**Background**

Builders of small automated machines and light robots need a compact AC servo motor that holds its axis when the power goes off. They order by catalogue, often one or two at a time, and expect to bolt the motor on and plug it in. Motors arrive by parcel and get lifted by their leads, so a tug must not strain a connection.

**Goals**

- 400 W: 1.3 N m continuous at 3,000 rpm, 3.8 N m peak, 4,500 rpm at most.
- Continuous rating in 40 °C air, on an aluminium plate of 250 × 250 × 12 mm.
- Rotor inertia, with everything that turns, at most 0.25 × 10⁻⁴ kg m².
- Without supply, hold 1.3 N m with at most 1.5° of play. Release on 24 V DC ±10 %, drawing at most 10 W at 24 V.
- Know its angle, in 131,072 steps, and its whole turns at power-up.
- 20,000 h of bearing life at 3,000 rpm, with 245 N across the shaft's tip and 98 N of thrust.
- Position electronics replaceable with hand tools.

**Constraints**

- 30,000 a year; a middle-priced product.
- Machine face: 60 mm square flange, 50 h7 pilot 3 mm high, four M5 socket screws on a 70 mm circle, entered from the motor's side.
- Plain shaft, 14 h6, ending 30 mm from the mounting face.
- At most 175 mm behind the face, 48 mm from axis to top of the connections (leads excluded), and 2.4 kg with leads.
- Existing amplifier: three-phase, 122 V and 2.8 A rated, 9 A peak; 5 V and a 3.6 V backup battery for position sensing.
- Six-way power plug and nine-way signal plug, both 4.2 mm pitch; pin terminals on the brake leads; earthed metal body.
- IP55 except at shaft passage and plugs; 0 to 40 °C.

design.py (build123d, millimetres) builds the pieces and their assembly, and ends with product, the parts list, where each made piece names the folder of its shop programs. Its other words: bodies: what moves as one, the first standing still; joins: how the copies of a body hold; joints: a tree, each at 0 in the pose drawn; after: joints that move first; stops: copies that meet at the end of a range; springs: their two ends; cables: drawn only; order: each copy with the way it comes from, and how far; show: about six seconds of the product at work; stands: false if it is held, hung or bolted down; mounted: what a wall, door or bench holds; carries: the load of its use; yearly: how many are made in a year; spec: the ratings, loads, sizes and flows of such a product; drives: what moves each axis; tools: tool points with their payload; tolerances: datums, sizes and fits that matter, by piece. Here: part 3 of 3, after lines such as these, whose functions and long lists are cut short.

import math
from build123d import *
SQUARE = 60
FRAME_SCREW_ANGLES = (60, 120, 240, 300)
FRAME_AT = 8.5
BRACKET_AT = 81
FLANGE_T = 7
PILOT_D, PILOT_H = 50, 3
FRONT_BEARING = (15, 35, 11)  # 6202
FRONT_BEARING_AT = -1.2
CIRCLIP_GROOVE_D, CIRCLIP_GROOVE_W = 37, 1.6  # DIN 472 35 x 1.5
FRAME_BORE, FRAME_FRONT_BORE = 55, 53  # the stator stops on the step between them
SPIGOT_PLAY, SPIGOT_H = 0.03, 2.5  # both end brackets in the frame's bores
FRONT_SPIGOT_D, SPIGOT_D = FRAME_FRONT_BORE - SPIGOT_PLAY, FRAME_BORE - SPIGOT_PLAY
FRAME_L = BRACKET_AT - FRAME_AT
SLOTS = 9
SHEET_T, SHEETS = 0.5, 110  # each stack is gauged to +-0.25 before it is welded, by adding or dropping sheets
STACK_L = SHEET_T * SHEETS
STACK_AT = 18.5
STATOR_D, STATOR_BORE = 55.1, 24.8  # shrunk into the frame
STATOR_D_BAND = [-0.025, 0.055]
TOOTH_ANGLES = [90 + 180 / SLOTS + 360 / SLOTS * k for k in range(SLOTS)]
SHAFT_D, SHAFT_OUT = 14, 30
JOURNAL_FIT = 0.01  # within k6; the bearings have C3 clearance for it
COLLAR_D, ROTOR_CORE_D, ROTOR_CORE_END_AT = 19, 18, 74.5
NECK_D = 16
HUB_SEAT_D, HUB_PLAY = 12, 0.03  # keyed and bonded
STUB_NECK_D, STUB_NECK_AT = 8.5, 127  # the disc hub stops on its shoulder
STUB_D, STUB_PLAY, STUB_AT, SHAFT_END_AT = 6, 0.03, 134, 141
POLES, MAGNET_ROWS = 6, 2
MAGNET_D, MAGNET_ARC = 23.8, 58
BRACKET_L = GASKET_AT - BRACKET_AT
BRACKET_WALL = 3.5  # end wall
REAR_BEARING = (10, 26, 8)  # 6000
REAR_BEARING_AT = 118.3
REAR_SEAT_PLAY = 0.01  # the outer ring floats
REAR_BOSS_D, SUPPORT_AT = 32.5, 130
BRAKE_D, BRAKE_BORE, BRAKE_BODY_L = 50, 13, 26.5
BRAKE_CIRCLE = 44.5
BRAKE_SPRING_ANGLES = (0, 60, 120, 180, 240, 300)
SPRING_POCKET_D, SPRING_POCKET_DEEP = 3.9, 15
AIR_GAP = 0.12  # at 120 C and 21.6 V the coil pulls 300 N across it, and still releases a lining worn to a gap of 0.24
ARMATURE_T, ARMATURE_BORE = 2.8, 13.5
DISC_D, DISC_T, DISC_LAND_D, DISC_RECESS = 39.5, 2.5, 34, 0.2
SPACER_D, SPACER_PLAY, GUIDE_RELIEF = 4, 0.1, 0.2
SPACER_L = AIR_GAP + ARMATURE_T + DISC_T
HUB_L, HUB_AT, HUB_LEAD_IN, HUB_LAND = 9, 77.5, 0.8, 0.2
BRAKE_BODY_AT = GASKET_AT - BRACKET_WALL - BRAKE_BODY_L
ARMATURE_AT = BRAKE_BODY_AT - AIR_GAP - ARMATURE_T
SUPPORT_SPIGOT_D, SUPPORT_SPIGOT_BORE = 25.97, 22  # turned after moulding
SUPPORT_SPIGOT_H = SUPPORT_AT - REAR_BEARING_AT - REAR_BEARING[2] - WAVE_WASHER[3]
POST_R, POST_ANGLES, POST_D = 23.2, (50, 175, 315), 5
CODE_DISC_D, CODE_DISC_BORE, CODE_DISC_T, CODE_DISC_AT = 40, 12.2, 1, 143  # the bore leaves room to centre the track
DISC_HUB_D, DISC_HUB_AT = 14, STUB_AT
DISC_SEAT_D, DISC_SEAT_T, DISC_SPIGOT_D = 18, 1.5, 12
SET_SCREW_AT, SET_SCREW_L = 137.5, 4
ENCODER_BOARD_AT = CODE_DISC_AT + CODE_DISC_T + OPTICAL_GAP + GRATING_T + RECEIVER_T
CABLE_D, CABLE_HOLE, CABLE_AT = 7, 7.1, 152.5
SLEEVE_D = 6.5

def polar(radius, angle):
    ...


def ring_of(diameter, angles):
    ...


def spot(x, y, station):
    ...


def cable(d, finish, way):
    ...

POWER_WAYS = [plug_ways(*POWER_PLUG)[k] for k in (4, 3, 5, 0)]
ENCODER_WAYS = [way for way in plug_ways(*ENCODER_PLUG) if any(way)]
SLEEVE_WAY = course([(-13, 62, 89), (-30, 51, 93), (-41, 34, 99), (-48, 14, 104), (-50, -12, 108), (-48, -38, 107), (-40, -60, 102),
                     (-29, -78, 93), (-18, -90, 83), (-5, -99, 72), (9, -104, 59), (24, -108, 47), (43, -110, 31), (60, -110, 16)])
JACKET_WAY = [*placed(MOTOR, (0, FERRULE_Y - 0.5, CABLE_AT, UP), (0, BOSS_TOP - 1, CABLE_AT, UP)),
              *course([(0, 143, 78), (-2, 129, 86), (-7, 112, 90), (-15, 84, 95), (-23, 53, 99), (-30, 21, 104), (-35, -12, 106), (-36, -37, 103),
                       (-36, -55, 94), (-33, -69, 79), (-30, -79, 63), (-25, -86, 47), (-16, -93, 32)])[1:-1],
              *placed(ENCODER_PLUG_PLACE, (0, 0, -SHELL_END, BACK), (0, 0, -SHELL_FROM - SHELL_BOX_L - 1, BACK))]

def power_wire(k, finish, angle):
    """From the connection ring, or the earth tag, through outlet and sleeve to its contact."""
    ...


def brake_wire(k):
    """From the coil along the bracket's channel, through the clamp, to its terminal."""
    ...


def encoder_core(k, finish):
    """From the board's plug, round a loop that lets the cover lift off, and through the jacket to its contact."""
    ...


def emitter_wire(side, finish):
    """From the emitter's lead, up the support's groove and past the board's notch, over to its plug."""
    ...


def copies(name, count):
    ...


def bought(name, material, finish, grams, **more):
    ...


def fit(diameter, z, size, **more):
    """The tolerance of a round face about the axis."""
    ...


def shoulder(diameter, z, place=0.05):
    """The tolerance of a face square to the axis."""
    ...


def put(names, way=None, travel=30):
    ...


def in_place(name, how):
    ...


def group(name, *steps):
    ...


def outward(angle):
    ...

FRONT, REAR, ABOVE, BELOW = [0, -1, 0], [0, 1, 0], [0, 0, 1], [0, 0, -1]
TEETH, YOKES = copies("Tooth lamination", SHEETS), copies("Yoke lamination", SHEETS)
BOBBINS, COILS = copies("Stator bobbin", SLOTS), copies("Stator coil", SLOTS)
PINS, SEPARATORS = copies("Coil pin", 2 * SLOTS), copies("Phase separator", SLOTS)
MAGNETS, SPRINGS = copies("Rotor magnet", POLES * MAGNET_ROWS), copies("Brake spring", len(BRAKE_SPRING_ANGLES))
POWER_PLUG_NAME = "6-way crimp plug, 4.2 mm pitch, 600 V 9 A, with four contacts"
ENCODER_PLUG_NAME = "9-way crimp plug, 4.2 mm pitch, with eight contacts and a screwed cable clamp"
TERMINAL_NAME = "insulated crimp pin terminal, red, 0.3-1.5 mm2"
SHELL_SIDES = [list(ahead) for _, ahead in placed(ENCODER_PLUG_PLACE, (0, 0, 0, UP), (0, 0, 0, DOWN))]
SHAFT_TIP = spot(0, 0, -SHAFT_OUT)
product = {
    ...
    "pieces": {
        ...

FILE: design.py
        "Power plug": bought(POWER_PLUG_NAME, "PA6", "#f1ecdf plastic", 2),
        "Power plug contact": bought(POWER_PLUG_NAME, "brass, tinned", "tinned", 0.2),
        "Encoder plug": bought(ENCODER_PLUG_NAME, "PA6", "#202228 plastic", 3),
        "Encoder plug contact": bought(ENCODER_PLUG_NAME, "brass, tinned", "tinned", 0.2),
        "Plug clamp shell": bought(ENCODER_PLUG_NAME, "PA6", "#2c2e33 plastic", 1.9),
        "Plug clamp screw": bought(ENCODER_PLUG_NAME, "steel", "zinc steel", 0.5),
        "Brake terminal sleeve": bought(TERMINAL_NAME, "PVC", "#c0281e plastic", 0.1),
        "Brake terminal pin": bought(TERMINAL_NAME, "copper, tinned", "tinned", 0.3),
    },
    "bodies": {
        "frame": ["Front flange-1"],
        "rotor": ["Rotor shaft-1", *MAGNETS, "Magnet band-1", "Front bearing inner ring-1", "Rear bearing inner ring-1", "Hub key-1", "Brake hub-1",
                  "Friction disc-1", "Disc hub-1", "Hub set screw-1", "Code disc-1", "Turn count magnet-1"],
        "armature": ["Brake armature-1"],
    },
    # All metal threads take a locking compound; it is listed only where it also seals a through hole
    "joins": [
        *[[a, b, "weld"] for stack in (TEETH, YOKES) for a, b in zip(stack, stack[1:])],  # laser seams in the grooves along the stack
        *[[tooth, yoke, "press"] for tooth, yoke in zip(TEETH, YOKES)],
        *[[yoke, "Frame-1", "press"] for yoke in YOKES],  # shrink fit
        *[[coil, bobbin, "tie"] for coil, bobbin in zip(COILS, BOBBINS)],
        *[[BOBBINS[k // 2], pin, "overmould"] for k, pin in enumerate(PINS)],
        *[[pin, piece, "solder"] for k, pin in enumerate(PINS) for piece in (COILS[k // 2], "Connection ring-1")],
        *[[piece, "Stator encapsulation-1", "glue"] for piece in ("Frame-1", "Connection ring-1", "Power outlet-1", "Outlet seal-1", *BOBBINS, *COILS, *SEPARATORS)],
        *[[end, "Frame-1", "glue"] for end in ("Front flange-1", "Rear bracket-1", "Brake lead clamp-1")],  # liquid gasket; the frame bolts hold them
        *[[bolt, "Front flange-1", "glue"] for bolt in copies("Frame bolt", len(FRAME_SCREW_ANGLES))],  # locking compound in the threads
        ["Power outlet-1", "Frame-1", "glue"],  # epoxy, which also seals
        ["Brake lead clamp-1", "Rear bracket-1", "glue"],  # sealant round the wires and in the notch; the screws hold it
        *[[magnet, "Rotor shaft-1", "glue"] for magnet in MAGNETS],
        *[["Magnet band-1", magnet, "glue"] for magnet in MAGNETS],
        ["Front bearing inner ring-1", "Rotor shaft-1", "press"],
        ["Front bearing outer ring-1", "Front flange-1", "glue"],  # retaining compound, cured against the shoulder; the circlip backs it up
        ["Rear bearing inner ring-1", "Rotor shaft-1", "press"],
        ["Brake hub-1", "Rotor shaft-1", "glue"],  # retaining compound; the key takes the torque
        ["Brake coil-1", "Brake bobbin-1", "tie"],  # wound on it and taped
        ["Brake bobbin-1", "Brake body-1", "glue"],  # potted
        ["Encoder emitter-1", "Encoder support-1", "glue"],
        ["Emitter lens-1", "Encoder support-1", "glue"],
        ["Disc hub-1", "Rotor shaft-1", "glue"],  # retaining compound; shoulder, flat and set screw locate it
        ["Code disc-1", "Disc hub-1", "glue"],
        ["Turn count magnet-1", "Disc hub-1", "glue"],
        ["Fixed grating-1", "Encoder receiver-1", "glue"],  # aligned under a camera to the board's peg holes
        ["Encoder receiver-1", "Encoder board-1", "solder"],
        *[[piece, "Encoder board-1", "solder"] for piece in ("Board socket-1", "Emitter socket-1", "Turn sensor-1", "Voltage regulator-1")],
        ["Outlet seal-1", "Power outlet-1", "press"],
        ["Cable bush-1", "Encoder cover-1", "press"],
    ],
    "joints": [
        {"name": "shaft", "type": "hinge", "on": "frame", "moves": "rotor", "at": spot(0, 0, 0), "axis": REAR, "after": {"brake release": AIR_GAP}},
        {"name": "brake release", "type": "slide", "on": "frame", "moves": "armature", "at": spot(0, 0, ARMATURE_AT), "axis": REAR, "range": [0, AIR_GAP]},
    ],
    "stops": [
        {"joint": "brake release", "at": 0, "between": ["Brake armature-1", "Friction disc-1"]},
        {"joint": "brake release", "at": AIR_GAP, "between": ["Brake armature-1", "Brake body-1"]},
    ],
    "springs": [{"copy": name, "from": ["armature", spot(x, y, BRAKE_BODY_AT - AIR_GAP)], "to": ["frame", spot(x, y, BRAKE_BODY_AT + SPRING_POCKET_DEEP)]}
                for name, (x, y) in zip(SPRINGS, ring_of(BRAKE_CIRCLE, BRAKE_SPRING_ANGLES))],
    "drives": [{"joint": "shaft", "by": ["Stator coil-1", "Rotor shaft-1"], "rated": 1.3, "peak": 3.8, "speed": 27000, "brake": True}],  # 4500 rpm at most, 3000 rated
    "tools": [{"on": "Rotor shaft-1", "at": SHAFT_TIP, "payload_kg": 25}],
    # The amplifier with its fuses and overload trip, the 24 V supply, the brake's surge absorber and the stop button stand in the machine's cabinet.
    # Motor: amplifier, three-phase 122 V, 2.8 A, 9 A peak; power plug, 0.75 mm2 wires U red, V white, W black, connection ring, nine coils, three in parallel to a phase, in star.
    # Earth: power plug, green wire, tag, toothed washer and screw in the frame.
    # Brake: 24 V DC, 0.36 A, through the amplifier's brake relay and the stop button in series; two terminals, 0.3 mm2 wires, brake coil.
    # Encoder: amplifier, 5 V, 0.1 A, and its 3.6 V battery; encoder plug, eight cores (5 V, ground, battery, two data pairs, screen), board plug, 3.3 V regulator; the battery keeps the turn sensor counting.
    # Emitter: encoder board, 12 mA; emitter plug, two wires.
    "cables": [
        *[power_wire(k, f"{colour} plastic", angle) for k, (colour, angle) in enumerate((("#f0eee8", 135), ("#141414", 225), ("#d8281c", 45), ("#6fb52c", 315)))],
        cable(SLEEVE_D, "#121214 plastic", SLEEVE_WAY),
        *[brake_wire(k) for k in range(2)],
        cable(CABLE_D, "#26272b rubber", JACKET_WAY),
        *[encoder_core(k, f"{colour} plastic") for k, colour in enumerate(("red", "black", "orange", "blue", "white", "green", "yellow", "grey"))],
        *[emitter_wire(side, f"{colour} plastic") for side, colour in ((-1, "black"), (1, "red"))],
    ],
    "order": [
        group("tooth stack", put(TEETH[0]), *[put(sheet, REAR, 5) for sheet in TEETH[1:]]),
        group("yoke stack", put(YOKES[0]), *[put(sheet, REAR, 5) for sheet in YOKES[1:]]),
        *[group(f"wound bobbin {k + 1}", put(PINS[2 * k:2 * k + 2]), put(BOBBINS[k], FRONT, 10), in_place(COILS[k], "wound")) for k in range(SLOTS)],
        # The star stands on a mandrel; the yoke, warmed to 220 C, drops over it onto the same plate and shrinks fast
        group("wound core", put("@tooth stack"), *[put(f"@wound bobbin {k + 1}", outward(angle), 20) for k, angle in enumerate(TOOTH_ANGLES)],
              put("@yoke stack", FRONT, 70), put(SEPARATORS, FRONT, 70), put("Connection ring-1", REAR, 10)),
        put("Frame-1"),
        put("@wound core", REAR, 80),  # into the warm frame, key in keyway, down to the step
        put("Earth washer-1", ABOVE),
        put("Earth tag-1", ABOVE),
        put("Earth screw-1", ABOVE),
        group("outlet with seal", put("Power outlet-1"), put("Outlet seal-1", BELOW)),
        put("@outlet with seal", ABOVE),
        in_place("Stator encapsulation-1", "poured"),
        group("rotor", put("Rotor shaft-1"), *[put(magnet, outward(360 / POLES * k + MAGNET_ARC / 2), 15) for k, magnet in enumerate(MAGNETS)],
              in_place("Magnet band-1", "wound"), put("Hub key-1", ABOVE, 15), put("Brake hub-1", REAR, 70),
              put(["Front bearing inner ring-1", "Front bearing outer ring-1"], FRONT, 50)),
        group("flange with rotor", put("Front flange-1"), put("@rotor", REAR, 50), put("Bearing circlip-1", REAR, 140)),
        put("@flange with rotor", FRONT, 140),
        group("brake spool", put("Brake bobbin-1"), in_place("Brake coil-1", "wound")),
        group("brake", put("Brake body-1"), put("@brake spool", FRONT), put(SPRINGS, FRONT), put(copies("Brake spacer", 3), FRONT),
              put("Brake armature-1", FRONT), put("Friction disc-1", FRONT), put("Brake end plate-1", FRONT), put(copies("End plate screw", 3), FRONT)),
        group("bracket with brake", put("Rear bracket-1"), put("@brake", FRONT, 50), put(copies("Brake mounting screw", 3), REAR),
              put("Brake lead clamp-1", FRONT), put(copies("Lead clamp screw", 2), FRONT)),
        put("@bracket with brake", REAR, 70),  # with 24 V on the brake, so that the disc floats; the shaft is turned until the splines meet
        put(copies("Frame bolt", 4), REAR, 130),
        put(["Rear bearing inner ring-1", "Rear bearing outer ring-1"], REAR),
        put("Wave washer-1", REAR),
        put("Cover gasket-1", REAR),
        group("support with optics", put("Encoder support-1"), put("Encoder emitter-1", FRONT, 15), put("Emitter lens-1", REAR, 15)),
        put("@support with optics", REAR),
        put(copies("Support screw", 3), REAR),
        group("hub with magnet", put("Disc hub-1"), put("Turn count magnet-1", REAR, 10)),
        put("@hub with magnet", REAR),
        put("Hub set screw-1", ABOVE),
        put("Code disc-1", REAR),  # its track is centred to 0.005 under a camera while the shaft turns, then the glue is cured by light
        group("board with receiver", put("Encoder board-1"), put("Encoder receiver-1", FRONT, 10), put("Fixed grating-1", FRONT, 10), put("Turn sensor-1", FRONT, 10),
              put(["Board socket-1", "Emitter socket-1", "Voltage regulator-1"], REAR, 10)),
        put("@board with receiver", REAR),
        put(copies("Board screw", 3), REAR),
        put(["Board plug-1", "Emitter plug-1"], REAR, 15),  # the angle to phase U is then measured and stored in the encoder
        group("cover with bush", put("Encoder cover-1"), put("Cable bush-1", REAR, 20), put("Cable ferrule-1", BELOW, 10)),
        put("@cover with bush", REAR, 45),
        put(copies("Cover bolt", 4), REAR, 50),
        put(["Power plug-1", *copies("Power plug contact", len(POWER_WAYS))], ABOVE),
        group("encoder plug", put(["Encoder plug-1", *copies("Encoder plug contact", len(ENCODER_WAYS))]),
              *[put(f"{name}-{k}", side, 20) for name in ("Plug clamp shell", "Plug clamp screw") for k, side in enumerate(SHELL_SIDES, 1)]),
        put("@encoder plug", ABOVE),
        *[put([f"Brake terminal sleeve-{k}", f"Brake terminal pin-{k}"], FRONT) for k in (1, 2)],
    ],
    "show": [
        {"move": {"brake release": AIR_GAP}, "seconds": 0.4},
        {"move": {"shaft": 1080}, "seconds": 2},
        {"move": {"shaft": 900}, "seconds": 0.7},
        {"move": {"shaft": 720}, "seconds": 0.7},
        {"move": {"shaft": 0}, "seconds": 1.8},
        {"move": {"brake release": 0}, "seconds": 0.4},
    ],
    # The lengths that close the brake hub's room, the wave washer's height and the optical gap are held to +-0.05, but the hub's own length to +-0.1 and the support's posts to +-0.08
    "tolerances": {
        "Front flange": {"general": "ISO 2768-mK", "datums": [[0, PILOT_D / 2 + 2, 0], [PILOT_D / 2, 0, -PILOT_H / 2]],
                         "features": [fit(PILOT_D, -PILOT_H / 2, "h7"), fit(FRONT_BEARING[1], FLANGE_T / 2, "H6", position=0.03, ra=0.8),
                                      fit(FRONT_SPIGOT_D, FRAME_AT + SPIGOT_H / 2, "h6", position=0.03),
                                      shoulder(SQUARE - 2, FRAME_AT), shoulder(FRONT_BEARING[1] - 2, FRONT_BEARING_AT),
                                      shoulder(CIRCLIP_GROOVE_D - 1, FRONT_BEARING_AT + FRONT_BEARING[2] + CIRCLIP_GROOVE_W)]},
        "Frame": {"general": "ISO 2768-mK", "datums": [[0, SQUARE / 2 - 1, 0], [FRAME_BORE / 2, 0, FRAME_L / 2]],
                  "features": [fit(FRAME_BORE, FRAME_L / 2, "H7"), fit(FRAME_FRONT_BORE, SPIGOT_H, "H7", position=0.02),
                               shoulder(FRAME_BORE - 1, STACK_AT - FRAME_AT), shoulder(SQUARE - 2, FRAME_L)]},
        "Yoke lamination": {"features": [fit(STATOR_D, SHEET_T / 2, STATOR_D_BAND)]},
        "Rear bracket": {"general": "ISO 2768-mK", "datums": [[0, 1 - SQUARE / 2, 0], [SPIGOT_D / 2, 0, -SPIGOT_H / 2]],
                         "features": [fit(SPIGOT_D, -SPIGOT_H / 2, "h6"), fit(REAR_BEARING[1] + REAR_SEAT_PLAY, BRACKET_L, "H6", position=0.03, ra=0.8),
                                      shoulder(BRAKE_CIRCLE, BRACKET_L - BRACKET_WALL), shoulder(REAR_BOSS_D - 3, SUPPORT_AT - BRACKET_AT)]},
        "Rotor shaft": {"general": "ISO 2768-mK",
                        "datums": [[COLLAR_D / 2 - 1, 0, FRONT_BEARING_AT + FRONT_BEARING[2]], [(FRONT_BEARING[0] + JOURNAL_FIT) / 2, 0, 0]],
                        "features": [fit(SHAFT_D, -SHAFT_OUT / 2, "h6", position=0.02, ra=0.8),
                                     *[fit(bore + JOURNAL_FIT, station + width / 2, "h5", ra=0.4)
                                       for (bore, _, width), station in ((FRONT_BEARING, FRONT_BEARING_AT), (REAR_BEARING, REAR_BEARING_AT))],
                                     fit(ROTOR_CORE_D, STACK_AT + STACK_L / 2, "h7"), fit(HUB_SEAT_D - HUB_PLAY, HUB_AT + HUB_L / 2, "h6"),
                                     fit(STUB_D - STUB_PLAY, SET_SCREW_AT, "h6", position=0.02),
                                     shoulder(NECK_D - 2, HUB_AT), shoulder(HUB_SEAT_D - 1, REAR_BEARING_AT), shoulder(STUB_NECK_D - 1, STUB_AT)]},
        "Brake hub": {"datums": [[HUB_SEAT_D / 2 + 2, 0, 0]], "features": [fit(HUB_SEAT_D, HUB_L / 2, "H7"), shoulder(HUB_SEAT_D + 4, HUB_L, 0.1)]},
        "Brake body": {"datums": [[0, -BRAKE_BORE / 2 - 2, 0]],
                       "features": [shoulder(BRAKE_BORE + 4, BRAKE_BODY_L), shoulder(BRAKE_CIRCLE, SPRING_POCKET_DEEP, 0.1)]},
        "Brake spacer": {"datums": [[0, SPACER_D / 2 - 0.4, 0]], "features": [shoulder(SPACER_D - 0.8, SPACER_L, 0.02)]},
        "Brake armature": {"datums": [[DISC_LAND_D / 2, 0, 0]], "features": [shoulder(DISC_LAND_D, ARMATURE_T, 0.01)]},
        "Friction disc": {"datums": [[DISC_D / 2 - 1, 0, 0]], "features": [shoulder(DISC_D - 2, DISC_T, 0.02)]},
        "Disc hub": {"datums": [[DISC_HUB_D / 2 - 2, 0, 0], [STUB_D / 2, 0, SET_SCREW_AT - DISC_HUB_AT]],
                     "features": [fit(STUB_D, SET_SCREW_AT - DISC_HUB_AT, "H7"), shoulder(DISC_SEAT_D - 2, CODE_DISC_AT - DISC_HUB_AT)]},
        "Encoder support": {"datums": [[REAR_BOSS_D / 2 - 1.5, 0, 0], [SUPPORT_SPIGOT_D / 2, 0, -SUPPORT_SPIGOT_H / 2]],
                            "features": [fit(SUPPORT_SPIGOT_D, -SUPPORT_SPIGOT_H / 2, "h8"),
                                         {"at": [*polar(POST_R + POST_D / 3, POST_ANGLES[0]), ENCODER_BOARD_AT - SUPPORT_AT], "place": 0.08}]},
    },
    "carries": [{"on": ["Rotor shaft-1"], "newtons": 245}],
    "stands": False,
    "mounted": ["Front flange-1"],
    "spec": {
        "grams": 2210, "volts": 122, "watts": 400, "ip": 55, "rpm": 3000, "ambient": 40, "celsius": [0, 40],  # mass with leads; IP55 but for shaft passage and plugs
        "mates": [["Front flange-1", "PCD 70"]],
        "loads": [{"on": "Rotor shaft-1", "newtons": 245, "way": [0, 0, -1], "at": SHAFT_TIP},
                  {"on": "Rotor shaft-1", "newtons": 98, "way": REAR, "at": SHAFT_TIP},
                  {"joint": "shaft", "newton_metres": 3.8}],
    },
}
